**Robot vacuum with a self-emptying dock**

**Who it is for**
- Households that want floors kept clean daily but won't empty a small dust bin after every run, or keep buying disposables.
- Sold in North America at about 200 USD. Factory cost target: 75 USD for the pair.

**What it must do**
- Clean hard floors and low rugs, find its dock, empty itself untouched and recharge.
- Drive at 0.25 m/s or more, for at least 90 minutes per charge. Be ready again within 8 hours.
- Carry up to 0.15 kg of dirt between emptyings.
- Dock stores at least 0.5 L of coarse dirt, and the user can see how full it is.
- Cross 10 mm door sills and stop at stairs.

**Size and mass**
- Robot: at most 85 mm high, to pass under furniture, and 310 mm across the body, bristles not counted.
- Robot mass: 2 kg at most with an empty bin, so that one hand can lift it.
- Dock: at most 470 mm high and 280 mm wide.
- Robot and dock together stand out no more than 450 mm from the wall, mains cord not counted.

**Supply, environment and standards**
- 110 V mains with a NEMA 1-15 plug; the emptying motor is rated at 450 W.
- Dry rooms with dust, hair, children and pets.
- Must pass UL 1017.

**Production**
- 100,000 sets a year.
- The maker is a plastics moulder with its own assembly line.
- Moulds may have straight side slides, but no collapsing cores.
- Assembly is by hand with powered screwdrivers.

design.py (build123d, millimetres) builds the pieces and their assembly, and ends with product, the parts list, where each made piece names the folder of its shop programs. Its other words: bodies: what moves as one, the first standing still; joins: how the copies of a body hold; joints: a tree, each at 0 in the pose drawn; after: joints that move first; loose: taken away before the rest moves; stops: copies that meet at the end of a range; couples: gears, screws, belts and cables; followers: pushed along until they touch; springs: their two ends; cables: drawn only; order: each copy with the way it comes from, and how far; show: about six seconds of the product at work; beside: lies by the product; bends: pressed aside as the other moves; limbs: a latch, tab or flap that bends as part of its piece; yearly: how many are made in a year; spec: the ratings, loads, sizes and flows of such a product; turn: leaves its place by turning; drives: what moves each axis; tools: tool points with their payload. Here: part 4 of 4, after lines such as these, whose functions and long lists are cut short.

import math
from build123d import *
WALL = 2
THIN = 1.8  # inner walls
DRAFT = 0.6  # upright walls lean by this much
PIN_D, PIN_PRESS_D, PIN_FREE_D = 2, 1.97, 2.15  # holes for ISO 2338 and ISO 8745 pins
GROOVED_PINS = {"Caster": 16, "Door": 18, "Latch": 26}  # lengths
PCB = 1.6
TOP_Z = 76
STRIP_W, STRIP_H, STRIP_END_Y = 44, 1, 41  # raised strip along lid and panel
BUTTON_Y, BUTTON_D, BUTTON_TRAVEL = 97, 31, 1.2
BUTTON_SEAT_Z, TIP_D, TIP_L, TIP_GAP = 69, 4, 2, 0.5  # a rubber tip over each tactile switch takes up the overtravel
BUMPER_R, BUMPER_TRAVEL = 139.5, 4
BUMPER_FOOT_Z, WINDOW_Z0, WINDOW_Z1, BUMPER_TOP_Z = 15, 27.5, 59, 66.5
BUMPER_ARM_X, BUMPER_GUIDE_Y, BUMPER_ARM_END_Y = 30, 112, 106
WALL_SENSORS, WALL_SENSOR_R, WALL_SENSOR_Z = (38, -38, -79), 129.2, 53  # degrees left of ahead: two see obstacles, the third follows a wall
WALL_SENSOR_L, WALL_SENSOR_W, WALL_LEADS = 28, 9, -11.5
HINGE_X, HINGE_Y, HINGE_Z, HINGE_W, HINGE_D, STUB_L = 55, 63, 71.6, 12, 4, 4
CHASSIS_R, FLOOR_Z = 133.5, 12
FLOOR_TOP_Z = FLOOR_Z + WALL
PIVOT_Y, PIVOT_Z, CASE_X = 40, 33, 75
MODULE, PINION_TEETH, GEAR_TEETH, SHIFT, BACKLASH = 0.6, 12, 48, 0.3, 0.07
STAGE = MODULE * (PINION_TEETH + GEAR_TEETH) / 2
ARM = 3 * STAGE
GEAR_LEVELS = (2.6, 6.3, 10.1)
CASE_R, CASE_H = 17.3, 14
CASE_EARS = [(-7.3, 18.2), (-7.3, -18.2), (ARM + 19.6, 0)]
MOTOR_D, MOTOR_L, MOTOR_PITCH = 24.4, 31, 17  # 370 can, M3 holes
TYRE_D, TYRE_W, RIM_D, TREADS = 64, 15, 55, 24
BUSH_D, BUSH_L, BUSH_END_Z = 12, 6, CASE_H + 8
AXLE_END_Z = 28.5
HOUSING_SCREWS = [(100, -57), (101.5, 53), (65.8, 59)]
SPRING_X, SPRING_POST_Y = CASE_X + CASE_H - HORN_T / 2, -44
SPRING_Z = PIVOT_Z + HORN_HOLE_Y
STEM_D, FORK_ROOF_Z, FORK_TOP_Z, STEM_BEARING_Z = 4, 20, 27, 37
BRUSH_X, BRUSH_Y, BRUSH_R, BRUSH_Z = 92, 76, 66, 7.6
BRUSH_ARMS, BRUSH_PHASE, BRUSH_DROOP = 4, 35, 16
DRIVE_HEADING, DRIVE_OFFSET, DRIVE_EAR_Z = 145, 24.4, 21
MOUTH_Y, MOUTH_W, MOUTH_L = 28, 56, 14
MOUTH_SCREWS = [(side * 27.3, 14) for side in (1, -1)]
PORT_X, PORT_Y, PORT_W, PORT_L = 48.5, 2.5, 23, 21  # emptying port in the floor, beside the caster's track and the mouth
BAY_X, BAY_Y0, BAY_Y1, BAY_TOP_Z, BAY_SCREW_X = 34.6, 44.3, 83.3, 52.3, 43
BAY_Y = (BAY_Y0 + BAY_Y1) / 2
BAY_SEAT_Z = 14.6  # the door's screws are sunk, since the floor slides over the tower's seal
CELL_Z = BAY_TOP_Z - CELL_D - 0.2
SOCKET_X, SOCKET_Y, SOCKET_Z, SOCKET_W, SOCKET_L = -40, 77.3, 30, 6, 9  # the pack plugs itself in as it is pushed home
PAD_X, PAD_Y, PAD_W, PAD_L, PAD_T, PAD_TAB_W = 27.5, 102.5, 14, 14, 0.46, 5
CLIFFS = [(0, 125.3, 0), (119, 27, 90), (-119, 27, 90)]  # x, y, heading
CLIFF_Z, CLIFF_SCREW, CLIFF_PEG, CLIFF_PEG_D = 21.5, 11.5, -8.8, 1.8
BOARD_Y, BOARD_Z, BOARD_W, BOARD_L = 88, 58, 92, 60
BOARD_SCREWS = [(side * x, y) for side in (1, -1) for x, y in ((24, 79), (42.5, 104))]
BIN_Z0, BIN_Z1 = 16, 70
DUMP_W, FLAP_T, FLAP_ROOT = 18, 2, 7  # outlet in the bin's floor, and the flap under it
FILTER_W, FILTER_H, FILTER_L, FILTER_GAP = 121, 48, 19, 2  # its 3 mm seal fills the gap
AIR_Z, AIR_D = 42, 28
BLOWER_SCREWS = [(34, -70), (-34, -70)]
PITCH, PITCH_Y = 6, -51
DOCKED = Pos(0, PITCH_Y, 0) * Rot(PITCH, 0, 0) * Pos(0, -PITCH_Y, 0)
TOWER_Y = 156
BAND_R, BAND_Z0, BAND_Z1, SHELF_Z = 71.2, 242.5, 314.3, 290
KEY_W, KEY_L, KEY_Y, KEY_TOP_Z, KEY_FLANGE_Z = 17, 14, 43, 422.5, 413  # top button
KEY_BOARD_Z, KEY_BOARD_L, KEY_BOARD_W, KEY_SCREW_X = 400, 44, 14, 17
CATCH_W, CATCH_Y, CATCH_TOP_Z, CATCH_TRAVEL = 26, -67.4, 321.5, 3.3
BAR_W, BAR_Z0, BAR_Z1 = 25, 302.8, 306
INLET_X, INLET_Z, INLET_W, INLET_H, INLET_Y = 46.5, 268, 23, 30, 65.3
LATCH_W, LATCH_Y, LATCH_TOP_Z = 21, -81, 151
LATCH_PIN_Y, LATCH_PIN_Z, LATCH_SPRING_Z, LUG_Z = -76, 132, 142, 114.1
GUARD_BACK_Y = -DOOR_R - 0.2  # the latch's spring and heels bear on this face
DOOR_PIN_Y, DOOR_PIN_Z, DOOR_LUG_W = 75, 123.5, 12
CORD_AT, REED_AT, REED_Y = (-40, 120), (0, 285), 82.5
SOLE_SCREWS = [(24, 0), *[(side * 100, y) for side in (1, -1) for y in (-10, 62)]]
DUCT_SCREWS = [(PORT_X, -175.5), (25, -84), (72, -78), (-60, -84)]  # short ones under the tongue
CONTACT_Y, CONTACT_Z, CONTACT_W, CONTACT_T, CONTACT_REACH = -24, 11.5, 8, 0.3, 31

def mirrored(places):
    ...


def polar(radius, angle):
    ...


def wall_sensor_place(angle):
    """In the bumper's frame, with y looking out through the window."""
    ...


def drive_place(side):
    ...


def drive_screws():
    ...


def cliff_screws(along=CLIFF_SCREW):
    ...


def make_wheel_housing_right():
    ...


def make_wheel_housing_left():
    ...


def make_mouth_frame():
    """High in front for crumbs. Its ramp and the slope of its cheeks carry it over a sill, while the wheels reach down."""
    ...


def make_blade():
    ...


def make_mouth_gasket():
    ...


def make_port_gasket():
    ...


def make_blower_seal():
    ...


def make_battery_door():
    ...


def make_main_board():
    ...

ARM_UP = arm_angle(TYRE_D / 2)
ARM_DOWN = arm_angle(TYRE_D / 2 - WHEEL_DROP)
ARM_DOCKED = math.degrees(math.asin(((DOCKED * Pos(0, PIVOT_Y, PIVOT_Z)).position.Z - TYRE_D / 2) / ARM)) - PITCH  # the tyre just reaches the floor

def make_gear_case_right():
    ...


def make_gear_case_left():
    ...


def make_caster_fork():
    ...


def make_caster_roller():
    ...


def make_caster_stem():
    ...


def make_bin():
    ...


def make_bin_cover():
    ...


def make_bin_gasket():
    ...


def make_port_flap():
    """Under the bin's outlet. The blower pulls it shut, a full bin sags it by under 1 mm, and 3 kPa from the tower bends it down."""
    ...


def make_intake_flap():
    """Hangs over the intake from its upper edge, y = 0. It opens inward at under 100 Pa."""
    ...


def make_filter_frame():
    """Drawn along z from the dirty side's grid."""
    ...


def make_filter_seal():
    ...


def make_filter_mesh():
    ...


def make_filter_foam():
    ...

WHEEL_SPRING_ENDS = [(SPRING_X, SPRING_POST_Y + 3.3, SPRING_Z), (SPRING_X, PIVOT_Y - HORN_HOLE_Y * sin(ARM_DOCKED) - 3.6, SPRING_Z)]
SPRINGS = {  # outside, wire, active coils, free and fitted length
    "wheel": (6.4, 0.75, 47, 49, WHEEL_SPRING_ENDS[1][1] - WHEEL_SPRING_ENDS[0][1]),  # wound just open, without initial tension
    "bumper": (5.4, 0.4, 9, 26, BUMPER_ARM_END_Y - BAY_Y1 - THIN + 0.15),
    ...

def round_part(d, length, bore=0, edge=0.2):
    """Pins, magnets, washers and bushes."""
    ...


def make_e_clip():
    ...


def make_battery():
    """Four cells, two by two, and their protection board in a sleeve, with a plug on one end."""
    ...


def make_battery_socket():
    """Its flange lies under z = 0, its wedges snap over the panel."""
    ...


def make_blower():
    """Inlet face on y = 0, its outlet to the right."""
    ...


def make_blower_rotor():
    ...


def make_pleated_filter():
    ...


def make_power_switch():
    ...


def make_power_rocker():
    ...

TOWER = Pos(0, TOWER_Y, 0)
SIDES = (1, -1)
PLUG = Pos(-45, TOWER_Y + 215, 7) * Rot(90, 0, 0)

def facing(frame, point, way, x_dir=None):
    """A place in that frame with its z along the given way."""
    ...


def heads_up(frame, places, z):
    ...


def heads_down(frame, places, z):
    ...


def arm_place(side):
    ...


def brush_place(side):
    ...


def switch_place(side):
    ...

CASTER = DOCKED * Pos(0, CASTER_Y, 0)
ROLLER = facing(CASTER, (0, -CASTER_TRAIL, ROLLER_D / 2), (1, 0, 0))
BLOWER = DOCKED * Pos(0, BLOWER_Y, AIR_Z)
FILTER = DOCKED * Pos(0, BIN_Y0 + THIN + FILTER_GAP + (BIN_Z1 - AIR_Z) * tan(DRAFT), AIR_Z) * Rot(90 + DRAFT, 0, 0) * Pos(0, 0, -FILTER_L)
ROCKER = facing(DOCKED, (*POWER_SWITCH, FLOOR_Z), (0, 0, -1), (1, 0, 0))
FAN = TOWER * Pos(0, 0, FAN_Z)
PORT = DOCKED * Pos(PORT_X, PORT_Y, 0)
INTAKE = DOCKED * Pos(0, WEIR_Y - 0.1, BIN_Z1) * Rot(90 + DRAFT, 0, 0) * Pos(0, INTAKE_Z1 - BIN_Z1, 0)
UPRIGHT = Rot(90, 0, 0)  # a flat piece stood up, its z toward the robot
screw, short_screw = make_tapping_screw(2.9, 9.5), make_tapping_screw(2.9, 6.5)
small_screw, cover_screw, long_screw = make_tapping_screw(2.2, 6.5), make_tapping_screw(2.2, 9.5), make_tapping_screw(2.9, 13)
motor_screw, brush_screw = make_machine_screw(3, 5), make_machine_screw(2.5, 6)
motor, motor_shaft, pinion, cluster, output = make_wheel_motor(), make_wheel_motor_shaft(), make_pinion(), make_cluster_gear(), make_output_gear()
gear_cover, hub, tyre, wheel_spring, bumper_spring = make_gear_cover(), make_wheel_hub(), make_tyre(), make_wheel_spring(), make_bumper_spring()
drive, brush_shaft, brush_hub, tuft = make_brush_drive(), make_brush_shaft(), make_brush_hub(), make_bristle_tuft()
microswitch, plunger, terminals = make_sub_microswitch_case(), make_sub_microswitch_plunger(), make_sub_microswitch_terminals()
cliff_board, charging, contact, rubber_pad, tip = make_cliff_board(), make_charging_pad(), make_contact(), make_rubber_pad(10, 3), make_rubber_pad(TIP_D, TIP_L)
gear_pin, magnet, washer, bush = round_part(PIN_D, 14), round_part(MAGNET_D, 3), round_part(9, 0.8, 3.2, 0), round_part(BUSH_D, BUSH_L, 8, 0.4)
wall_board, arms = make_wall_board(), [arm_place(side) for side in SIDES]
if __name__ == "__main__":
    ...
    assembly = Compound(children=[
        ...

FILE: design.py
        *[DOCKED * Pos(side * BUMPER_ARM_X, BUMPER_ARM_END_Y, WINDOW_Z0 - 1) * UPRIGHT * bumper_spring for side in SIDES],  # Bumper spring
        *[place * washer for place in heads_up(DOCKED, mirrored([(BUMPER_ARM_X, BUMPER_GUIDE_Y)]), WINDOW_Z0 + 0.2)],  # Guide washer
        *[place * screw for place in heads_up(DOCKED, mirrored([(BUMPER_ARM_X, BUMPER_GUIDE_Y)]), WINDOW_Z0 + 1)],  # Guide screw
        arms[0] * make_gear_case_right(),  # Right gear case-1
        arms[1] * make_gear_case_left(),  # Left gear case-1
        *[arm * motor for arm in arms],  # Wheel motor
        *[arm * motor_shaft for arm in arms],  # Motor shaft
        *[place * motor_screw for arm in arms for place in heads_up(arm, [(0, MOTOR_PITCH / 2), (0, -MOTOR_PITCH / 2)], WALL)],  # Motor screw
        *[arm * Pos(0, 0, GEAR_LEVELS[0] - 0.2) * pinion for arm in arms],  # Pinion
        *[arm * Pos(k * STAGE, 0, 1) * gear_pin for arm in arms for k in (1, 2)],  # Gear pin
        *[arm * Pos(k * STAGE, 0, GEAR_LEVELS[k - 1]) * cluster for arm in arms for k in (1, 2)],  # Cluster gear
        *[arm * Pos(ARM, 0, 0) * output for arm in arms],  # Output gear
        *[arm * gear_cover for arm in arms],  # Gear cover
        *[arm * Pos(ARM, 0, BUSH_END_Z - BUSH_L) * bush for arm in arms],  # Axle bush
        *[place * cover_screw for arm in arms for place in heads_up(arm, CASE_EARS, CASE_H + WALL)],  # Cover screw
        *[arm * Pos(ARM, 0, 0) * hub for arm in arms],  # Wheel hub
        *[arm * Pos(ARM, 0, 0) * tyre for arm in arms],  # Tyre
        *[arm * Pos(ARM, 0, AXLE_END_Z + WALL) * screw for arm in arms],  # Wheel screw
        *[facing(DOCKED, (side * SPRING_X, *WHEEL_SPRING_ENDS[0][1:]), (0, 1, 0)) * wheel_spring for side in SIDES],  # Wheel spring
        *[place * screw for place in heads_up(DOCKED, mirrored([(SPRING_X, SPRING_POST_Y)]), SPRING_Z + 0.6)],  # Anchor screw
        DOCKED * make_wheel_housing_right(),  # Right wheel housing-1
        DOCKED * make_wheel_housing_left(),  # Left wheel housing-1
        *[place * screw for place in heads_up(DOCKED, mirrored(HOUSING_SCREWS), PIVOT_Z + WALL)],  # Housing screw
        *[switch_place(side) * microswitch for side in SIDES],  # Drop switch
        *[switch_place(side) * plunger for side in SIDES],  # Drop plunger
        *[switch_place(side) * terminals for side in SIDES],  # Drop terminals
        CASTER * make_caster_fork(),  # Caster fork-1
        CASTER * make_caster_stem(),  # Caster stem-1
        CASTER * Pos(0, 0, STEM_BEARING_Z + 0.12) * make_e_clip(),  # Caster clip-1
        ROLLER * make_caster_roller(),  # Caster roller-1
        ROLLER * Pos(0, 0, -GROOVED_PINS["Caster"] / 2) * round_part(PIN_D, GROOVED_PINS["Caster"]),  # Caster pin-1
        *[DOCKED * drive_place(side) * drive for side in SIDES],  # Brush drive
        *[place * screw for place in heads_up(DOCKED, drive_screws(), DRIVE_EAR_Z + WALL)],  # Drive screw
        *[brush_place(side) * brush_shaft for side in SIDES],  # Brush shaft
        *[brush_place(side) * brush_hub for side in SIDES],  # Brush hub
        *[brush_place(side) * Rot(0, 0, k * 360 / BRUSH_ARMS) * tuft for side in SIDES for k in range(BRUSH_ARMS)],  # Bristle tuft
        *[place * brush_screw for place in heads_down(DOCKED, mirrored([(BRUSH_X, BRUSH_Y)]), 6.4)],  # Brush screw
        DOCKED * make_mouth_frame(),  # Mouth frame-1
        DOCKED * Pos(0, MOUTH_Y - MOUTH_L / 2 - WALL, FLOOR_Z) * Rot(90 + DRAFT, 0, 0) * Pos(0, -6, 0) * make_blade(),  # Blade-1
        *[place * small_screw for place in heads_up(DOCKED, MOUTH_SCREWS, FLOOR_TOP_Z)],  # Mouth screw
        DOCKED * Pos(0, MOUTH_Y, FLOOR_TOP_Z) * make_mouth_gasket(),  # Mouth gasket-1
        PORT * Pos(0, 0, FLOOR_TOP_Z) * make_port_gasket(),  # Port gasket-1
        DOCKED * Pos(0, BAY_Y, CELL_Z) * make_battery(),  # Battery-1
        DOCKED * Pos(SOCKET_X, SOCKET_Y, SOCKET_Z) * make_battery_socket(),  # Battery socket-1
        DOCKED * make_battery_door(),  # Battery door-1
        *[place * screw for place in heads_down(DOCKED, mirrored([(BAY_SCREW_X, BAY_Y)]), BAY_SEAT_Z)],  # Battery screw
        *[place * charging for place in heads_up(DOCKED, mirrored([(PAD_X, PAD_Y)]), FLOOR_Z)],  # Charging pad
        ROCKER * make_power_switch(),  # Power switch-1
        ROCKER * make_power_rocker(),  # Power rocker-1
        *[DOCKED * Pos(x, y, CLIFF_Z + PCB) * Rot(0, 0, heading) * Rot(180, 0, 0) * cliff_board for x, y, heading in CLIFFS],  # Cliff board
        *[place * small_screw for place in heads_up(DOCKED, cliff_screws(), CLIFF_Z + PCB)],  # Cliff screw
        DOCKED * Pos(0, BOARD_Y, BOARD_Z) * make_main_board(),  # Main board-1
        *[place * small_screw for place in heads_up(DOCKED, BOARD_SCREWS, BOARD_Z + PCB)],  # Board screw
        BLOWER * make_blower(),  # Blower-1
        BLOWER * make_blower_rotor(),  # Blower rotor-1
        BLOWER * Rot(-90, 0, 0) * make_blower_seal(),  # Blower seal-1
        *[place * screw for place in heads_up(DOCKED, BLOWER_SCREWS, AIR_Z + WALL)],  # Blower screw
        DOCKED * make_bin(),  # Bin-1
        DOCKED * make_bin_cover(),  # Bin cover-1
        DOCKED * Pos(0, 0, BIN_Z1 - 3) * make_bin_gasket(),  # Bin gasket-1
        PORT * Pos(0, 0, BIN_Z0 - FLAP_T) * make_port_flap(),  # Port flap-1
        INTAKE * make_intake_flap(),  # Intake flap-1
        FILTER * make_filter_frame(),  # Filter frame-1
        FILTER * Pos(0, 0, 1.5) * make_filter_mesh(),  # Filter mesh-1
        FILTER * Pos(0, 0, 2) * make_filter_foam(),  # Filter foam-1
        FILTER * Pos(0, 0, 6) * make_pleated_filter(),  # Pleated filter-1
        FILTER * Pos(0, 0, FILTER_L) * make_filter_seal(),  # Filter seal-1
    ])


# ---- The product

GREY, BLACK, ORANGE = "#b4b8c6 plastic", "#1d1d20 plastic", "#f59a1b plastic"
HANDS = {1: "right", -1: "left"}


def spot(frame, x=0, y=0, z=0):
    return [round(v, 3) for v in (frame * Pos(x, y, z)).position]


def way(frame, x, y, z):
    return [round(a - b, 5) for a, b in zip((frame * Pos(x, y, z)).position, frame.position)]


UP, DOWN, AHEAD, ASTERN = way(DOCKED, 0, 0, 1), way(DOCKED, 0, 0, -1), way(DOCKED, 0, 1, 0), way(DOCKED, 0, -1, 0)
X, Y, Z, MINUS_Y, MINUS_Z = [1, 0, 0], [0, 1, 0], [0, 0, 1], [0, -1, 0], [0, 0, -1]


def every(name, count):
    return [f"{name}-{k + 1}" for k in range(count)]


def of(side, name, count=1):
    """The copies of that name on one side; the right ones come first."""
    return every(name, 2 * count)[count * (side < 0):][:count]


def one(*names):
    return [f"{name}-1" for name in names]


def made(name, material, finish, **more):
    return {name: {"folder": name.lower().replace(" ", "_"), "material": material, "finish": finish, **more}}


def bought(names, what, finish=None, material=None, grams=None, **more):
    facts = {"bought": what, "finish": finish, "material": material, "grams": grams, **more}
    return {name: {k: v for k, v in facts.items() if v is not None} for name in names.split(", ")}


def hinge(name, on, at, axis, **more):
    return {"name": name, "type": "hinge", "on": on, "moves": name, "at": at, "axis": axis, **more}


def slide(name, on, at, axis, travel, **more):
    return {"name": name, "type": "slide", "on": on, "moves": name, "at": at, "axis": axis, "range": [0, travel], **more}


def put(copies, source=None, travel=30, **more):
    return {"put": copies, **({"from": source, "travel": travel} if source else {}), **more}


def group(name, *steps):
    return {"group": name, "steps": list(steps)}


def leads(d, colours, frame, body, *points, last=None):
    """Wires side by side, one for each colour, through points of that frame; last names another body that their ends are fast to."""
    line = [Vector(spot(frame, *p)) for p in points]
    legs = [(b - a).normalized() for a, b in zip(line, line[1:])]
    ways = [(a + b).normalized() for a, b in zip(legs[:1] + legs, legs + legs[-1:])]
    across = [Vector(X)]
    for w in ways:
        across.append((across[-1] - w * across[-1].dot(w)).normalized())
    bodies, colours = [body] * (len(line) - 1) + [last or body], colours.split()
    return [{"d": d, "finish": f"{colour} plastic",
             "through": [[on, [round(v, 2) for v in p + n * (d * (k - (len(colours) - 1) / 2))], [round(v, 3) for v in w]] for on, p, n, w in zip(bodies, line, across[1:], ways)]}
            for k, colour in enumerate(colours)]


def robot_leads(d, colours, side, *points, last=None):
    return leads(d, colours, DOCKED, "robot", *[(side * x, y, z) for x, y, z in points], last=last)


def wall_lead(angle, side=1):
    """Where the leads enter that wall board, as if on the right side."""
    x, y, z = (Pos(0, BUMPER_TRAVEL) * wall_sensor_place(angle) * Pos(WALL_LEADS, 0, WALL_SENSOR_Z + PCB)).position
    return side * x, y, z


def tower_leads(d, colours, *points):
    return leads(d, colours, TOWER, "dock", *points)


def module_bodies(side):
    n, case = HANDS[side], f"{HANDS[side].title()} gear case-1"
    return {
        f"{n} arm": [case, *of(side, "Wheel motor"), *of(side, "Motor screw", 2), *of(side, "Gear pin", 2), *of(side, "Gear cover"), *of(side, "Axle bush"), *of(side, "Cover screw", 3)],
        f"{n} rotor": of(side, "Motor shaft") + of(side, "Pinion"),
        f"{n} first gear": of(side, "Cluster gear", 2)[:1],
        f"{n} second gear": of(side, "Cluster gear", 2)[1:],
        f"{n} wheel": of(side, "Output gear") + of(side, "Wheel hub") + of(side, "Tyre") + of(side, "Wheel screw"),
        f"{n} drop switch": of(side, "Drop plunger"),
        f"{n} brush": of(side, "Brush shaft") + of(side, "Brush hub") + of(side, "Bristle tuft", BRUSH_ARMS) + of(side, "Brush screw"),
    }


def module_joints(side):
    n, arm = HANDS[side], arm_place(side)
    return [
        hinge(f"{n} arm", "robot", spot(arm, z=8), X, range=[round(ARM_UP - ARM_DOCKED, 2), round(ARM_DOWN - ARM_DOCKED, 2)], lifted=True, after=AWAY),
        hinge(f"{n} rotor", f"{n} arm", spot(arm, z=-15), X),
        hinge(f"{n} first gear", f"{n} arm", spot(arm, STAGE, 0, 6), X),
        hinge(f"{n} second gear", f"{n} arm", spot(arm, 2 * STAGE, 0, 10), X),
        hinge(f"{n} wheel", f"{n} arm", spot(arm, ARM, 0, CASE_H + 4), X),
        slide(f"{n} drop switch", "robot", spot(switch_place(side), -1.5, 5, 2.9), ASTERN, 0.85),
        hinge(f"{n} brush", "robot", spot(brush_place(side), z=18), UP, after=AWAY),
    ]


def module_couples(side):
    n, (first, second) = HANDS[side], of(side, "Cluster gear", 2)
    ratio = -GEAR_TEETH / PINION_TEETH
    return [{"follows": f"{n} second gear", "drive": f"{n} wheel", "ratio": ratio, "between": [second, *of(side, "Output gear")]},
            {"follows": f"{n} first gear", "drive": f"{n} second gear", "ratio": ratio, "between": [first, second]},
            {"follows": f"{n} rotor", "drive": f"{n} first gear", "ratio": ratio, "between": [*of(side, "Pinion"), first]}]


def module_steps(side):
    n, out, inward = HANDS[side], [side, 0, 0], [-side, 0, 0]
    first, second = of(side, "Cluster gear", 2)
    return [
        group(f"{n} motor", put(of(side, "Wheel motor") + of(side, "Motor shaft")), put(of(side, "Pinion"), out, 10)),
        group(f"{n} cover", put(of(side, "Gear cover")), put(of(side, "Axle bush"), out, 12)),
        group(f"{n} wheel", put(of(side, "Wheel hub")), put(of(side, "Tyre"), out, 20)),
        group(f"{n} module", put([f"{n.title()} gear case-1"]), put([f"@{n} motor"], inward, 20), put(of(side, "Motor screw", 2), out), put(of(side, "Gear pin", 2), out, 20),
              put([first], out, 20), put([second], out, 20), put(of(side, "Output gear"), out, 20), put([f"@{n} cover"], out, 20), put(of(side, "Cover screw", 3), out),
              put([f"@{n} wheel"], out, 20), put(of(side, "Wheel screw"), out)),
        group(f"{n} housing", put([f"{n.title()} wheel housing-1"]), put(of(side, "Drop switch") + of(side, "Drop plunger") + of(side, "Drop terminals"), DOWN, 40)),
        group(f"{n} brush", put(of(side, "Brush hub")), *[put([tuft], way(brush_place(side), *polar(1, k * 360 / BRUSH_ARMS), 0), 15) for k, tuft in enumerate(of(side, "Bristle tuft", BRUSH_ARMS))]),
    ]


def drive_out(distance):
    """Both wheels while the robot has backed that far from the dock."""
    turn = round(math.degrees(distance / (TYRE_D / 2)))
    return {"robot.slide": distance, "right wheel": turn, "left wheel": turn}


ROBOT_OUT, CANISTER_OUT = 400, 320  # both are then clear of the tongue
AWAY = {"robot.slide": ROBOT_OUT}
LEVEL = {"robot.turn": -PITCH, "right arm": round(ARM_UP - ARM_DOCKED, 2), "left arm": round(ARM_UP - ARM_DOCKED, 2)}
PLUG_Z = BOARD_Z + PCB + 8  # top of a mated upright PH plug; only leads of 1.1 or less leave these, with 4.4 under the deck to bend in
SWITCH_PLUG_Z = BOARD_Z + PCB + 5.6  # top of a mated upright ZH plug
EDGE_Y, EDGE_Z = BOARD_Y - BOARD_L / 2, BOARD_Z + PCB + 3  # the thick leads leave level, from side-entry plugs at the board's rear edge

product = {
    "name": "Robot vacuum with self-emptying tower",
    "yearly": 100000,
    "pieces": {
        **made("Chassis", "PC-ABS V0", BLACK), **made("Shell", "ABS", GREY), **made("Front panel", "PC-ABS", "#c9ccda plastic"), **made("Lid", "PC-ABS", "#c9ccda plastic"),
        **made("Button", "ABS", "copper"), **made("Bumper", "PC-ABS", GREY), **made("Bumper strip", "PC-ABS", GREY), **made("Bumper window", "PC", "#26272a plastic"),
        **made("Right gear case", "ABS", BLACK), **made("Left gear case", "ABS", BLACK), **made("Gear cover", "ABS", BLACK),
        **made("Right wheel housing", "ABS", BLACK, set=True), **made("Left wheel housing", "ABS", BLACK, set=True),
        **made("Pinion", "PA6", "white plastic"), **made("Cluster gear", "acetal (POM)", "white plastic"), **made("Output gear", "PA6", "white plastic"),
        **made("Wheel hub", "ABS", BLACK), **made("Tyre", "TPU", "black rubber"),
        **made("Caster fork", "acetal (POM)", BLACK), **made("Caster roller", "PA6", "white plastic"), **made("Caster stem", "cold-heading steel C10C", "zinc steel"),
        **made("Brush hub", "acetal (POM)", BLACK), **made("Mouth frame", "ABS", ORANGE), **made("Blade", "rubber EPDM", "black rubber"),
        **made("Mouth gasket", "foam", "black foam"), **made("Port gasket", "foam", "black foam"), **made("Blower seal", "foam", "black foam"), **made("Battery door", "PC-ABS V0", BLACK),
        **made("Charging pad", "steel DC01", "nickel", set=True), **made("Main board", "FR4", "green circuit board"), **made("Cliff board", "FR4", "black circuit board"),
        **made("Wall board", "FR4", "black circuit board"), **made("Duct seal", "foam", "black foam"), **made("Intake flap", "rubber EPDM", "grey rubber"),
        **made("Bin", "ABS", "clear"), **made("Bin cover", "ABS", "clear"), **made("Bin gasket", "foam", "grey foam"), **made("Port flap", "rubber EPDM", "grey rubber"),
        **made("Filter frame", "ABS", "dark grey plastic"), **made("Filter mesh", "fabric", "white fabric"), **made("Filter foam", "foam", "dark grey foam"), **made("Filter seal", "foam", "black foam"),
        **made("Foot", "ABS V0", GREY), **made("Sole plate", "ABS", "dark grey plastic"), **made("Port seal", "foam", "black foam"), **made("Contact", "phosphor bronze", "nickel", flexible=True),
        **made("Spine", "ABS V0", GREY), **made("Back cover", "ABS V0", GREY), **made("Dock window", "PC V0", "#111114 plastic"), **made("Wall loop", "steel DC01", "zinc steel"),
        **made("Riser", "ABS V0", "dark grey plastic"), **made("Riser cover", "ABS V0", "dark grey plastic"), **made("Riser seal", "foam", "black foam"), **made("Deck seal", "foam", "black foam"),
        **made("Dock board", "FR4", "green circuit board"), **made("Key board", "FR4", "green circuit board"),
        **made("Head", "ABS V0", GREY), **made("Head cap", "ABS V0", "#c9ccda plastic"), **made("Top button", "ABS", ORANGE),
        **made("Lower mount", "rubber EPDM", "black rubber"), **made("Upper mount", "rubber EPDM", "black rubber"),
        **made("Band", "ABS", GREY), **made("Catch", "ABS", ORANGE), **made("Cup", "PC", "clear"), **made("Guard", "PC", "clear"), **made("Latch", "ABS", ORANGE), **made("Door", "ABS", ORANGE),
        **made("Cup seal", "foam", "#c8701c foam"), **made("Tube seal", "foam", "#c8701c foam"),
        **made("Shroud", "ABS", "#77777c plastic"), **made("Dust tube", "ABS", "#45454f plastic"), **made("Vortex plate", "ABS", "dark grey plastic"),
        **made("Cup foam", "foam", "dark grey foam"), **made("Top seal", "foam", "black foam"), **made("Shroud seal", "foam", "black foam"),
        **{name: entry for kind in SPRINGS for name, entry in made(f"{kind.title()} spring", "spring steel", "zinc steel").items()},
        **bought("Sole screw, Spine screw, Reed screw, Riser screw, Back screw, Head screw, Cap screw, Shroud screw, Shell screw, Panel screw, Bumper screw, Guide screw, Wheel screw, "
                 "Anchor screw, Housing screw, Drive screw, Battery screw, Blower screw", "TAPPING 2.9x9.5"),
        **bought("Contact screw, Duct screw", "TAPPING 2.9x6.5"), **bought("Corner screw, Loop screw", "TAPPING 2.9x13"),
        **bought("Key screw, Cliff screw, Wall screw, Mouth screw, Dock board screw, Board screw", "TAPPING 2.2x6.5"), **bought("Cover screw", "TAPPING 2.2x9.5"),
        **bought("Motor screw", "ISO7045 M3x5"), **bought("Brush screw", "ISO7045 M2.5x6"),  # both come with a thread-locking patch
        **bought("Guide washer", "large washer M3, 3.2 x 9 x 0.8, ISO 7093", "zinc steel", "steel", 0.35), **bought("Caster clip", "DIN6799 3.2"), **bought("Gear pin", "ISO2338 2x14"),
        **{name: entry for use, length in GROOVED_PINS.items()
           for name, entry in bought(f"{use} pin", f"grooved pin 2 x {length}, half-length grooves, ISO 8745", "zinc steel", "steel", round(0.025 * length, 2)).items()},
        **bought("Lid magnet", "MAGNET 8x3"), **bought("Canister magnet", "MAGNET 8x5"), **bought("Rubber pad", "FOOT 10x3"), **bought("Button tip, Key tip", "FOOT 4x2"),
        **bought("Axle bush", "sintered bronze bush 8 x 12 x 6", "bronze, brass-coloured", "sintered bronze SINT-A50, oil-soaked", 2.49),
        **bought("Wheel motor", "brushed DC motor 370, 12 V 3 W, 5400 rpm, with Hall encoder", "zinc steel", "steel", 53,
                 threads=[{"male": False, "d": 3, "pitch": 0.5, "from": [0, y, 0], "to": [0, y, -4]} for y in (MOTOR_PITCH / 2, -MOTOR_PITCH / 2)]),
        **bought("Motor shaft", "brushed DC motor 370, 12 V 3 W, 5400 rpm, with Hall encoder", "steel", "steel", 3),
        **bought("Brush drive", "side brush gear motor 40:1, 12 V 1 W, 150 rpm", "#d9d9d4 plastic", "steel and ABS", 48),
        **bought("Brush shaft", "side brush gear motor 40:1, 12 V 1 W, 150 rpm", "steel", "steel", 3, threads=[{"male": False, "d": 2.5, "pitch": 0.45, "from": [0, 0, 7.8], "to": [0, 0, 14]}]),
        **bought("Bristle tuft", "nylon bristle tuft 3 x 55, set 16 degrees down in a barbed root", "#202024 plastic", "nylon bristles", 0.3, flexible=True),
        **bought("Blower", "brushless blower motor 14.4 V 11 W, 20000 rpm, 1500 Pa, with inlet guard", BLACK, "PBT", 85), **bought("Blower rotor", "brushless blower motor 14.4 V 11 W, 20000 rpm, 1500 Pa, with inlet guard", "white plastic", "PBT", 25),
        **bought("Battery", "lithium-ion battery pack 4S1P 18650, 14.4 V 2.2 Ah, with protection board, thermistor and plug", "blue plastic", "lithium-ion cells", 200),
        **bought("Battery socket", "snap-in panel socket, 3-way, 2.5 pitch, 3 A", "white plastic", "pa66", 0.8),
        **bought("Drop switch", "subminiature microswitch 12.8 x 6.5 x 5.8, 1 A 125 V, PCB", "black plastic", "pbt", 0.45),
        **bought("Drop terminals", "subminiature microswitch 12.8 x 6.5 x 5.8, 1 A 125 V, PCB", "silver-plated", "brass", 0.066),
        **bought("Drop plunger", "subminiature microswitch 12.8 x 6.5 x 5.8, 1 A 125 V, PCB", "red plastic", "pbt", 0.01),
        **bought("Power switch", "rectangular rocker switch 15 x 10.5, cut-out 13.5 x 8.5, 1-pole, 3 A", "black plastic", "pa66", 1.4),
        **bought("Power rocker", "rectangular rocker switch 15 x 10.5, cut-out 13.5 x 8.5, 1-pole, 3 A", "red plastic", "pa66", 0.5),
        **bought("Pleated filter", "pleated filter element 118 x 45 x 10", "white", "PET media", 12), **bought("Cup filter", "pleated filter cartridge 111 x 22", "white", "PET media", 45),
        **bought("Shroud mesh", "filter sleeve of woven nylon mesh, 0.3 aperture, 115 x 25", "grey fabric", "nylon mesh", 1),
        **bought("Exhaust filter", "curved exhaust filter pad", "black felt", "felt", 8),
        **bought("Fan motor", "vacuum motor 110 V 450 W, 35000 rpm, with fan, two ball bearings and thermal cut-out", "zinc steel", "steel", 510),
        **bought("Fan rotor", "vacuum motor 110 V 450 W, 35000 rpm, with fan, two ball bearings and thermal cut-out", "aluminium", "steel", 230),
        **bought("Supply", "open frame power supply 110 V to 19 V, 0.6 A, 12 W", "green circuit board", "circuit board", 45),
        **bought("Reed switch", "reed switch in a flanged case 23 x 14 x 6, 24 V 0.5 A", "black plastic", "pbt", 3),
        **bought("Cord bush", "strain relief bushing, hole 12.7 x 11.4, flat cord 7.2 x 3.8", "black plastic", "pa6", 2.02),
        **bought("Mains plug", "NEMA mains plug 1-15P, 1.8 m cord SPT-2 18/2, 10 A", "black", "pvc", 8),
        **bought("Plug blades", "NEMA mains plug 1-15P, 1.8 m cord SPT-2 18/2, 10 A", "brass", "brass", 3.5),
    },
    "bodies": {
        "dock": one("Foot"),
        "fan": one("Fan rotor"),
        "top button": one("Top button", "Key tip"),
        "canister": one("Band", "Canister magnet", "Shroud seal", "Catch spring", "Cup", "Guard", "Latch spring", "Shroud", "Shroud mesh", "Dust tube", "Vortex plate", "Cup foam", "Cup filter", "Top seal") + every("Shroud screw", 3),
        "catch": one("Catch"),
        "latch": one("Latch", "Latch pin"),
        "door": one("Door", "Door pin", "Cup seal", "Tube seal"),
        "robot": one("Chassis", "Shell", "Front panel", "Lid magnet", "Button spring", "Right wheel housing", "Left wheel housing", "Mouth frame", "Blade", "Mouth gasket", "Port gasket", "Battery", "Battery socket", "Battery door",
                     "Power switch", "Main board", "Blower", "Blower seal")
        + [copy for name, count in (("Shell screw", 7), ("Panel screw", 6), ("Bumper spring", 2), ("Guide washer", 2), ("Guide screw", 2), ("Wheel spring", 2), ("Anchor screw", 2),
                                    ("Housing screw", 6), ("Drop switch", 2), ("Drop terminals", 2), ("Brush drive", 2), ("Drive screw", 6), ("Mouth screw", 2), ("Battery screw", 2), ("Charging pad", 2),
                                    ("Cliff board", 3), ("Cliff screw", 3), ("Board screw", 4), ("Blower screw", 2)) for copy in every(name, count)],
        "lid": ["Lid-1", "Lid magnet-2"],
        "button": one("Button", "Button tip"),
        "bumper": one("Bumper", "Bumper window", "Bumper strip") + every("Bumper screw", 4) + every("Wall board", 3) + every("Wall screw", 3),
        "caster": one("Caster fork", "Caster stem", "Caster clip", "Caster pin"),
        "roller": one("Caster roller"),
        "blower": one("Blower rotor"),
        "power switch": one("Power rocker"),
        "bin": one("Bin", "Bin cover", "Bin gasket", "Port flap", "Intake flap", "Filter frame", "Filter mesh", "Filter foam", "Pleated filter", "Filter seal"),
        **module_bodies(1), **module_bodies(-1),
    },
    "joins": [
        ["Duct seal-1", "Sole plate-1", "glue"], ["Port seal-1", "Foot-1", "glue"], ["Dock window-1", "Spine-1", "glue"], ["Riser cover-1", "Riser-1", "weld"], ["Riser seal-1", "Riser-1", "glue"], ["Deck seal-1", "Foot-1", "glue"],
        *[[copy, "Sole plate-1", "glue"] for copy in every("Rubber pad", 4)], ["Cord bush-1", "Back cover-1", "snap"], ["Exhaust filter-1", "Head-1", "glue"], ["Lower mount-1", "Fan motor-1", "press"],
        ["Cup-1", "Band-1", "glue"], ["Guard-1", "Cup-1", "glue"], ["Canister magnet-1", "Band-1", "glue"], ["Shroud mesh-1", "Shroud-1", "glue"], ["Dust tube-1", "Shroud-1", "weld"], ["Vortex plate-1", "Dust tube-1", "weld"],
        ["Top seal-1", "Cup filter-1", "glue"], ["Cup filter-1", "Vortex plate-1", "rests"], ["Shroud seal-1", "Band-1", "glue"], ["Latch pin-1", "Latch-1", "press"], ["Door pin-1", "Door-1", "press"], ["Cup seal-1", "Door-1", "glue"], ["Tube seal-1", "Door-1", "glue"],
        ["Button tip-1", "Button-1", "glue"], ["Key tip-1", "Top button-1", "glue"], ["Lid magnet-1", "Shell-1", "glue"], ["Lid magnet-2", "Lid-1", "glue"], ["Bumper window-1", "Bumper-1", "glue"],
        ["Caster stem-1", "Caster fork-1", "press"], ["Caster pin-1", "Caster fork-1", "press"], ["Blade-1", "Mouth frame-1", "glue"], ["Mouth gasket-1", "Chassis-1", "glue"], ["Port gasket-1", "Chassis-1", "glue"], ["Blower seal-1", "Blower-1", "glue"],
        ["Power switch-1", "Chassis-1", "snap"], ["Battery socket-1", "Chassis-1", "snap"],
        ["Bin gasket-1", "Bin cover-1", "glue"], ["Filter seal-1", "Filter frame-1", "glue"], ["Intake flap-1", "Bin cover-1", "glue"], ["Port flap-1", "Bin-1", "glue"], ["Pleated filter-1", "Filter frame-1", "glue"],
        ["Bin cover-1", "Bin-1", "snap"],
        *[join for side in SIDES for join in (
            [*of(side, "Pinion"), *of(side, "Motor shaft"), "press"], [*of(side, "Axle bush"), *of(side, "Gear cover"), "press"], [*of(side, "Tyre"), *of(side, "Wheel hub"), "overmould"],
            [*of(side, "Drop switch"), f"{HANDS[side].title()} wheel housing-1", "stake"],
            *[[pin, f"{HANDS[side].title()} gear case-1", "press"] for pin in of(side, "Gear pin", 2)], *[[tuft, *of(side, "Brush hub"), "press"] for tuft in of(side, "Bristle tuft", BRUSH_ARMS)])],
    ],
    "joints": [
        # No joint ties the robot to the tower: it backs off the tongue, comes level as its caster leaves the slope, and then steers freely
        {"name": "robot", "type": "turn-slide", "on": "dock", "moves": "robot", "at": [0, PITCH_Y, 0], "axis": MINUS_Y, "about": X, "range": {"slide": [0, ROBOT_OUT], "turn": [-PITCH, 0]}, "loose": True, "after": AWAY},
        hinge("fan", "dock", spot(FAN, z=45), Z),
        slide("top button", "dock", spot(TOWER, 0, KEY_Y, KEY_FLANGE_Z + 2), MINUS_Z, BUTTON_TRAVEL),
        slide("canister", "dock", spot(TOWER, z=INLET_Z), MINUS_Y, CANISTER_OUT, comes_out=True, after={**AWAY, "catch": CATCH_TRAVEL}),
        slide("catch", "canister", spot(TOWER, 0, CATCH_Y, BAR_Z0), MINUS_Z, CATCH_TRAVEL),
        hinge("latch", "canister", spot(TOWER, 0, LATCH_PIN_Y, LATCH_PIN_Z), [-1, 0, 0], range=[0, 12]),
        # The door falls open with the canister in the hand, while the tower stays on the floor
        hinge("door", "canister", spot(TOWER, 0, DOOR_PIN_Y, DOOR_PIN_Z), X, range=[0, 90], lifted=True, holds_by=["Latch-1", "Door-1"], after={**AWAY, "catch": CATCH_TRAVEL, "canister": CANISTER_OUT, "latch": 12}),
        # Shut, the lid is held by its magnets and holds the bin down; open, it leans past upright on its stop
        hinge("lid", "robot", spot(DOCKED, 0, HINGE_Y, HINGE_Z), [-1, 0, 0], range=[0, 100], holds_by="hand", after=AWAY),
        slide("button", "robot", spot(DOCKED, 0, BUTTON_Y, TOP_Z), DOWN, BUTTON_TRAVEL),
        # The bumper also floats sideways in its slots; the joint is its way straight back
        slide("bumper", "robot", spot(DOCKED, 0, BUMPER_GUIDE_Y, WINDOW_Z0 - 1), ASTERN, BUMPER_TRAVEL),
        hinge("caster", "robot", spot(CASTER, z=32), UP, after=AWAY),
        hinge("roller", "caster", spot(ROLLER), X),
        hinge("blower", "robot", spot(BLOWER, y=-30), AHEAD),
        hinge("power switch", "robot", spot(ROCKER, z=0.75), way(ROCKER, 0, 1, 0), range=[0, 22], holds_by=one("Power switch", "Power rocker")),
        slide("bin", "robot", spot(DOCKED, 0, -15, AIR_Z), UP, 65, comes_out=True, holds_by="hand", after={**AWAY, "lid": 100}),
        *module_joints(1), *module_joints(-1),
    ],

    "stops": [
        {"joint": "top button", "at": 0, "between": one("Top button", "Head cap")}, {"joint": "top button", "at": BUTTON_TRAVEL, "between": one("Top button", "Key board")},
        {"joint": "catch", "at": 0, "between": one("Catch", "Band")}, {"joint": "catch", "at": CATCH_TRAVEL, "between": one("Catch", "Band")},
        {"joint": "latch", "at": 0, "between": one("Latch", "Guard")},
        {"joint": "bin", "at": 0, "between": one("Bin", "Chassis")}, {"joint": "lid", "at": 0, "between": one("Lid", "Shell")}, {"joint": "lid", "at": 100, "between": one("Lid", "Front panel")},
        {"joint": "button", "at": 0, "between": one("Button", "Front panel")}, {"joint": "button", "at": BUTTON_TRAVEL, "between": one("Button", "Shell")},
        {"joint": "bumper", "at": 0, "between": one("Bumper strip", "Chassis")}, {"joint": "bumper", "at": BUMPER_TRAVEL, "between": one("Bumper strip", "Chassis")},
        *[{"joint": f"{n} arm", "at": round(angle - ARM_DOCKED, 2), "between": one(f"{n.title()} gear case", f"{n.title()} wheel housing")} for n in HANDS.values() for angle in (ARM_UP, ARM_DOWN)],
    ],
    "couples": module_couples(1) + module_couples(-1),
    "followers": [{"joint": f"{HANDS[side]} drop switch", "between": [*of(side, "Drop plunger"), f"{HANDS[side].title()} gear case-1"], "toward": -1} for side in SIDES],
    "bends": [[contact, charging] for contact, charging in zip(every("Contact", 2), every("Charging pad", 2))] + [[tuft, "Foot-1"] for tuft in every("Bristle tuft", 2 * BRUSH_ARMS)]
    + [[tuft, "Port seal-1"] for tuft in of(1, "Bristle tuft", BRUSH_ARMS)],
    "limbs": [{"name": "port flap", "of": "Port flap-1", "box": [[-12, 1 - PORT_L / 2, -1], [12, 12, 3]], "at": spot(PORT, 0, 1 - PORT_L / 2, BIN_Z0 - FLAP_T), "axis": [-1, 0, 0], "range": [0, 65]},
              {"name": "intake flap", "of": "Intake flap-1", "box": [[-29, -18, -1], [29, -0.5, 2]], "at": spot(INTAKE, 0, -0.5, 0.5), "axis": [-1, 0, 0], "range": [0, 70]}],
    "springs": [
        {"copy": "Key spring-1", "from": ["dock", spot(TOWER, 0, KEY_Y, KEY_BOARD_Z + PCB)], "to": ["top button", spot(TOWER, 0, KEY_Y, KEY_FLANGE_Z - 1.5)]},
        {"copy": "Catch spring-1", "from": ["canister", spot(TOWER, 0, -62, SHELF_Z)], "to": ["catch", spot(TOWER, 0, -62, BAR_Z0)]},
        {"copy": "Latch spring-1", "from": ["canister", spot(TOWER, 0, GUARD_BACK_Y, LATCH_SPRING_Z)], "to": ["latch", spot(TOWER, 0, LATCH_Y + WALL, LATCH_SPRING_Z)]},
        {"copy": "Button spring-1", "from": ["robot", spot(DOCKED, 0, BUTTON_Y, BUTTON_SEAT_Z)], "to": ["button", spot(DOCKED, 0, BUTTON_Y, TOP_Z + STRIP_H - THIN)]},
        *[{"copy": of(side, "Bumper spring")[0], "from": ["robot", spot(DOCKED, side * BUMPER_ARM_X, BUMPER_ARM_END_Y - SPRINGS["bumper"][4], WINDOW_Z0 - 1)],
           "to": ["bumper", spot(DOCKED, side * BUMPER_ARM_X, BUMPER_ARM_END_Y, WINDOW_Z0 - 1)]} for side in SIDES],
        *[{"copy": of(side, "Wheel spring")[0], "from": ["robot", spot(DOCKED, side * SPRING_X, *WHEEL_SPRING_ENDS[0][1:])],
           "to": [f"{HANDS[side]} arm", spot(DOCKED, side * SPRING_X, *WHEEL_SPRING_ENDS[1][1:])]} for side in SIDES],
    ],
    "drives": [
        *[{"joint": f"{HANDS[side]} wheel", "by": of(side, "Wheel motor") + of(side, "Motor shaft"), "rated": 0.13, "peak": 0.5, "speed": 500} for side in SIDES],
        *[{"joint": f"{HANDS[side]} brush", "by": of(side, "Brush drive") + of(side, "Brush shaft"), "rated": 0.03, "peak": 0.1, "speed": 900} for side in SIDES],
        {"joint": "blower", "by": one("Blower", "Blower rotor"), "rated": 0.004, "peak": 0.01, "speed": 120000},
        {"joint": "fan", "by": one("Fan motor", "Fan rotor"), "rated": 0.08, "peak": 0.25, "speed": 210000},
    ],
    "tools": [{"on": "Bin-1", "at": spot(DOCKED, 0, -10, 35), "payload_kg": 0.15}],
    # Robot rails: 14.4 V from the battery through a 3 A fuse and the power switch, 1.3 A running and 2.8 A at most; 3.3 V from U2, 0.04 A, fed by the battery or the dock.
    #   Q8 pulses all infrared lamps and Q9 feeds the encoders and sensors; asleep, with both off, the robot takes 1.5 mA, so a full pack lasts two months.
    #   Wheel motors: H-bridges U4 and U5, pulsed down to 12 V, 0.2 A each; R7 holds the two to 0.6 A in a jam. Red and blue leads; orange, yellow and black for the Hall encoder.
    #   Brush motors: switch Q1, pulsed down to 12 V, 0.08 A each; the shunt R20 shows a jam, and J9 is wired the other way round from J8, so both sweep inward.
    #   Blower: switch Q2, 0.76 A, with its own locked-rotor cut-out. These have red and black leads. Drop switches: controller inputs, white and black leads.
    #   Cliff and wall boards: pulsed lamp, signal and ground, red, grey and black leads. Bump beams, homing receivers and the button sit on the main board.
    #   Charging: 19 V 0.6 A from the pads, red and black leads, through D1 and the charger U3, 16.8 V 0.5 A. It runs by itself, unless the controller holds it off.
    # Tower rails: 110 V by the cord to the dock board's 6.3 A fuse, 4.3 A; 19 V 0.6 A from the supply; 5 V from the board's U2.
    #   Fan motor: relay K1 in the live core, black and white leads up the spine. Top button and reed switch: controller inputs, white and black leads.
    #   Contacts: 19 V through the shunt that senses the robot, red and black leads. The robot holds its charger off until its bumper has met the buffer, so the fan starts only with the ports in line.
    #   There is no emergency stop: the power switch cuts all of the robot's drives.
    "cables": [
        *[cable for side in SIDES for cable in (
            *robot_leads(0.9, "red blue black yellow orange", side, (41, 75, PLUG_Z), (41.3, 72, 68), (41.5, 68.5, 64.5), (41.6, 64, 61.5), (41.8, 57, 60.8), (42, 53.5, 56), (42, 55, 50), (42, 51, 46.5), (42.2, 45.5, 47.5), (42.4, 41, 44.5), last=f"{HANDS[side]} arm"),
            *robot_leads(1, "white black", side, (41, 86, SWITCH_PLUG_Z), (45, 84.5, 68), (53, 80, 65), (65.5, 72, 58), (67, 52, 55), (67.5, 34, 55), (68.5, 20, 60), (69.5, 9, 68), (75, 7, 70), (79, 12, 66), (80, 18, 62), (80.6, 23.2, 62)),
            *robot_leads(1.1, "red black", side, (41, 94, PLUG_Z), (44.5, 92.5, 69.3), (49, 89, 64), (52, 84, 58), (60, 81, 54), (66.8, 82.6, 50)),
            *robot_leads(0.9, "red grey black", side, (36, 109.3, PLUG_Z), (41, 107.5, 69.5), (49, 103, 64), (60, 101, 57), (82, 84, 55), (106, 58, 52), (116.5, 30, 40), (119, 14.5, 23.2)),
            *robot_leads(0.9, "red grey black", side, (37, 115, PLUG_Z), (42, 114, 69.8), (47, 107, 68), (56, 103, 62), (66, 101, 61), (72, 100.5, 58), wall_lead(WALL_SENSORS[side > 0], side), last="bumper"))],
        *robot_leads(0.9, "red grey black", 1, (32, 100, PLUG_Z), (37, 100, 69.8), (48, 100, 67), (62, 101, 59.5), (84, 84, 59), (108, 58, 57), (118, 38, 60), wall_lead(WALL_SENSORS[2]), last="bumper"),
        *robot_leads(0.9, "red grey black", -1, (32, 100, PLUG_Z), (31, 105, 69.8), (31, 115, 69.5), (30, 121, 60), (24, 123, 46), (14.5, 125, 34), (12.5, 125.3, 23.2)),
        *robot_leads(1.5, "red white black", 1, (-10, EDGE_Y, EDGE_Z), (-10.5, 52, 62), (-17, 47.5, 59.5), (-30, 49, 57), (-39, 57, 55), (-40.5, 66, 51), (-40.3, 74, 46), (SOCKET_X, SOCKET_Y, 41), (SOCKET_X, SOCKET_Y, SOCKET_Z + 8)),
        *robot_leads(1.3, "red black", 1, (6, EDGE_Y, EDGE_Z), (7, 53, 62.3), (14, 48, 60), (34, 45, 57), (46, 39, 54), (66, 26, 52), (68.7, 5, 50), (68.7, -10, 50), (68.7, -28, 50), (68.7, -42, 50), (68.3, -53, 50), (60, -68, 52), (28, -88, 52), (12, -93, 49.5)),
        *robot_leads(1.5, "red red", -1, (21, EDGE_Y, EDGE_Z), (22, 52, 63), (28, 46.5, 62), (37, 43.5, 58), (46, 39, 54), (66, 26, 52), (68.7, 5, 50), (68.7, -10, 50), (68.7, -28, 50), (68.7, -42, 49), (68.3, -53, 47), (62, -72, 40), (53, -80, 28.5)),
        *robot_leads(1.4, "red", 1, (-10, 118, EDGE_Z), (-10, 123, 61.5), (-10, 126, 52), (-4, 124, 42), (10, 120, 38), (19, 112, 30), (21.5, 106, 22), (PAD_X - 5, PAD_Y, 14.5)),
        *robot_leads(1.4, "black", 1, (-12, 118, EDGE_Z), (-12, 123, 61.5), (-12.5, 126, 52), (-15, 121, 40), (-19, 112, 30), (-21.5, 106, 22), (5 - PAD_X, PAD_Y, 14.5)),
        *leads(3.6, "black", Location(), "dock", spot(PLUG, z=75), (-44, TOWER_Y + 128, 16), (-42, TOWER_Y + 126, 70), spot(TOWER, CORD_AT[0], 116, CORD_AT[1] - 3),
               *[spot(TOWER, *p) for p in ((CORD_AT[0], 102, CORD_AT[1]), (CORD_AT[0], 88, CORD_AT[1]), (-42, 75, 112), (-48, 72, 96), (-49, 79, 86))]),
        *tower_leads(1.8, "black white", (-27, 79, 86), (-28, 70, 96), (-34, 70, 114), (-47, 72, 130), (-49, 79, 144.5)),
        *tower_leads(1.3, "black red", (-49, 79, 205.5), (-44, 72, 212), (-30, 76, 210), (-22, 82, 190), (-22, 84, 130), (-10, 82, 108), (-4, 84, 99)),
        *tower_leads(2, "black white", (-49, 79, 70), (-54, 66, 74), (-56, 60, 105), (-56, 60, 215), (-46, 72, 290), (-30, 86, 342), (-16, 86, 347), (-13, 70, 346), (-15, 56, 353), (-30, 34, 372), (-38, 8, 386)),
        *tower_leads(1, "white black", (4, 84, 99), (2, 87, 125), (0, 90, 200), (0, 91, 290), (6, 89, 335), (11.5, 80, 346), (12, 66, 348), (8, 54, 360), (-7, 45, 385), (-10, 43, 400)),
        *tower_leads(1, "white black", (12, 84, 99), (5, 87, 125), (4, 88, 200), (8, 88, 255), (17, 85, 280), (17, 82, 289), (11.5, 82, 292)),
        *tower_leads(1.4, "red", (9, 84, 56), (9.5, 68, 55.5), (13, 40, 54), (13, 30, 44), (13, 21, 28), (14, 0, 17), (19, -14, 13), (PAD_X - 2, CONTACT_Y + 4, CONTACT_Z)),
        *tower_leads(1.4, "black", (11, 84, 56), (12, 68, 52), (11, 40, 51.5), (11, 30, 44), (5, 21, 28), (-14, -4, 16), (2 - PAD_X, CONTACT_Y + 4, CONTACT_Z)),
    ],
    "order": [
        put(one("Foot")), put(every("Contact", 2), MINUS_Z), put(every("Contact screw", 2), MINUS_Z),
        group("sole", put(one("Sole plate")), put(every("Rubber pad", 4), MINUS_Z, 10), put(one("Duct seal"), Z, 15)), put(["@sole"], MINUS_Z, 20),
        put(every("Sole screw", len(SOLE_SCREWS)) + every("Duct screw", len(DUCT_SCREWS)), MINUS_Z), put(one("Port seal"), UP, 10), put(one("Deck seal"), Z, 35),
        group("spine", put(one("Spine")), put(one("Dock window"), MINUS_Y, 50), put(one("Reed switch"), Y), put(every("Reed screw", 2), Y)),
        put(["@spine"], MINUS_Y, 120), put(every("Spine screw", 2), Y, 40),
        group("riser", put(one("Riser")), put(one("Riser cover"), Y, 10), put(one("Riser seal"), MINUS_Y, 10)), put(["@riser"], Y, 45), put(every("Riser screw", 2), Y),
        group("cap", put(one("Head cap")), put(one("Top button"), MINUS_Z), put(one("Key tip"), MINUS_Z), put(one("Key spring"), MINUS_Z), put(one("Key board"), MINUS_Z), put(every("Key screw", 2), MINUS_Z)),
        group("head", put(one("Head")), put(one("Lower mount"), Z, 110), put(one("Fan motor", "Fan rotor"), Z, 110), put(one("Upper mount"), Z), put(one("Exhaust filter"), Z, 55),
              put(["@cap"], Z, 35), put(every("Cap screw", 2), MINUS_Z, 90)),
        group("door", put(one("Door")), put(one("Cup seal", "Tube seal"), Z, 15)),
        group("cyclone", put(one("Shroud")), put(one("Shroud mesh"), MINUS_Z, 80), put(one("Dust tube"), Z, 200), put(one("Vortex plate"), Z, 90)),
        group("latch", put(one("Guard")), put(one("Latch spring"), MINUS_Y, 15), put(one("Latch"), MINUS_Y, 15), put(one("Latch pin"), X)),
        group("canister", put(one("Band")), put(one("Canister magnet"), Z), put(one("Shroud seal"), MINUS_Z, 50), put(one("Catch"), path=[[0, 8, 0], [0, 0, 30]]), put(one("Catch spring"), Y, 15), put(one("Cup"), MINUS_Z, 15),
              put(["@cyclone"], Z, 205), put(every("Shroud screw", 3), Z), put(one("Cup foam"), Z, 40), put(one("Cup filter"), Z), put(one("Top seal"), Z, 10),
              put(["@door"], MINUS_Z, 20), put(one("Door pin"), X), put(["@latch"], MINUS_Y, 15)),
        group("cyclone unit", put(["@canister"]), put(["@head"], Y, 150, aside={"Catch-1": [0, 0, -CATCH_TRAVEL]})), put(["@cyclone unit"], MINUS_Y, 110), put(every("Head screw", 4), Y),
        group("back", put(one("Back cover")), put(one("Dock board", "Supply"), MINUS_Y), put(every("Dock board screw", 8), MINUS_Y), put(one("Cord bush"), Y, 15)),
        put(["@back"], Y, 50), put(every("Back screw", 6) + every("Corner screw", 2), Y, 55), put(one("Wall loop"), Y, 15), put(every("Loop screw", 2), Y), put(one("Mains plug", "Plug blades"), Z),
        *module_steps(1), *module_steps(-1),
        group("caster", put(one("Caster fork")), put(one("Caster stem"), DOWN, 40), put(one("Caster roller"), DOWN, 20), put(one("Caster pin"), X)),
        group("mouth", put(one("Mouth frame")), put(one("Blade"), ASTERN, 10)),
        group("bumper", put(one("Bumper")), put(one("Bumper window"), DOWN, 40), put(every("Wall board", 3), DOWN, 35), put(every("Wall screw", 3), DOWN, 35),
              put(one("Bumper strip"), DOWN, 15), put(every("Bumper screw", 4), DOWN)),
        group("blower", put(one("Blower", "Blower rotor")), put(one("Blower seal"), AHEAD, 10)),
        group("lid", put(one("Lid")), put(["Lid magnet-2"], DOWN, 10)),
        group("filter", put(one("Filter frame")), put(one("Filter mesh"), way(FILTER, 0, 0, 1), 25), put(one("Filter foam"), way(FILTER, 0, 0, 1), 25), put(one("Pleated filter"), way(FILTER, 0, 0, 1), 20),
              put(one("Filter seal"), way(FILTER, 0, 0, 1), 10)),
        group("bin cover", put(one("Bin cover")), put(one("Bin gasket"), DOWN, 20), put(one("Intake flap"), DOWN, 25)),
        group("bin", put(one("Bin")), put(one("Port flap"), DOWN, 10), put(["@filter"], way(FILTER, 0, 1, 0), 60), put(["@bin cover"], UP, 30)),
        group("shell", put(one("Shell")), put(one("Lid magnet"), UP, 15), put(one("Button spring"), UP, 15), put(one("Button"), UP, 15), put(one("Button tip"), DOWN, 60), put(["@bin"], UP, 62),
              put(["@lid"], UP, 20), put(one("Front panel"), UP, 15), put(every("Panel screw", 6), DOWN, 60)),
        group("robot", put(one("Chassis")), put(every("Charging pad", 2), DOWN, 10), put(one("Power switch", "Power rocker"), DOWN, 25), put(one("Battery socket"), DOWN, 30), put(["@caster"], DOWN, 35), put(one("Caster clip"), [-1, 0, 0], 12),
              put(["@mouth"], DOWN, 10), put(every("Mouth screw", 2), UP, 50), put(one("Mouth gasket", "Port gasket"), UP, 50), put(every("Cliff board", 3), UP, 45), put(every("Cliff screw", 3), UP, 45),
              put(["@right module"], UP, 65), put(["@left module"], UP, 65), put(every("Wheel spring", 2), UP), put(every("Anchor screw", 2), UP),
              put(["@right housing"], UP, 40), put(["@left housing"], UP, 40), put(every("Housing screw", 6), UP, 45),
              *[put(of(side, "Brush drive") + of(side, "Brush shaft"), UP, 65) for side in SIDES], put(every("Drive screw", 6), UP, 55), put(["@blower"], UP, 55), put(every("Blower screw", 2), UP),
              put(["@bumper"], UP, 60), put(every("Bumper spring", 2), UP, 45), put(every("Guide washer", 2), UP, 45), put(every("Guide screw", 2), UP, 50),
              put(one("Main board"), path=[way(DOCKED, 0, 0, 2.2), way(DOCKED, 0, -9, 0), way(DOCKED, 0, 0, 20)]), put(every("Board screw", 4), UP),
              put(["@shell"], UP, 70), put(every("Shell screw", 7), DOWN, 50),
              put(one("Battery"), DOWN, 50), put(one("Battery door"), DOWN, 10), put(every("Battery screw", 2), DOWN),
              put(["@right brush"], DOWN, 10), put(["@left brush"], DOWN, 10), put(every("Brush screw", 2), DOWN)),
        put(["@robot"], MINUS_Y, 200),
    ],
    "show": [
        {"move": {**drive_out(200), "blower": 720, "intake flap": 60}, "seconds": 1},
        {"move": {**drive_out(ROBOT_OUT), **LEVEL, "right brush": 720, "left brush": -720, "blower": 2160, "roller": 720}, "seconds": 1.2},
        {"move": {"lid": 100, "bumper": BUMPER_TRAVEL, "caster": 180, "right brush": 1080, "left brush": -1080}, "seconds": 0.8},
        {"move": {"lid": 0, "bumper": 0, "caster": 0, "right brush": 1440, "left brush": -1440}, "seconds": 0.7},
        {"move": {**drive_out(200), "robot.turn": 0, "right arm": 0, "left arm": 0, "right brush": 2160, "left brush": -2160, "blower": 3600, "roller": 0}, "seconds": 1.2},
        {"move": {**drive_out(0), "intake flap": 0}, "seconds": 1},
        {"move": {"fan": 3600, "port flap": 65, "intake flap": 70}, "seconds": 1, "steady": True},
    ],
    "beside": one("Mains plug", "Plug blades"),
    # The passages are flat slots, and each bore is the least height of one
    "spec": {"grams": 4500, "volts": 110, "watts": 450,
             "flows": [{"of": "air", "in": spot(DOCKED, 0, MOUTH_Y, 10), "out": spot(DOCKED, 0, -20, AIR_Z), "open": {"intake flap": 70}, "bore": 10},  # mouth to bin
                       {"of": "air", "in": spot(PORT, z=5), "out": spot(TOWER, 58, 0, 160), "bore": 10}]},  # port to cup
}
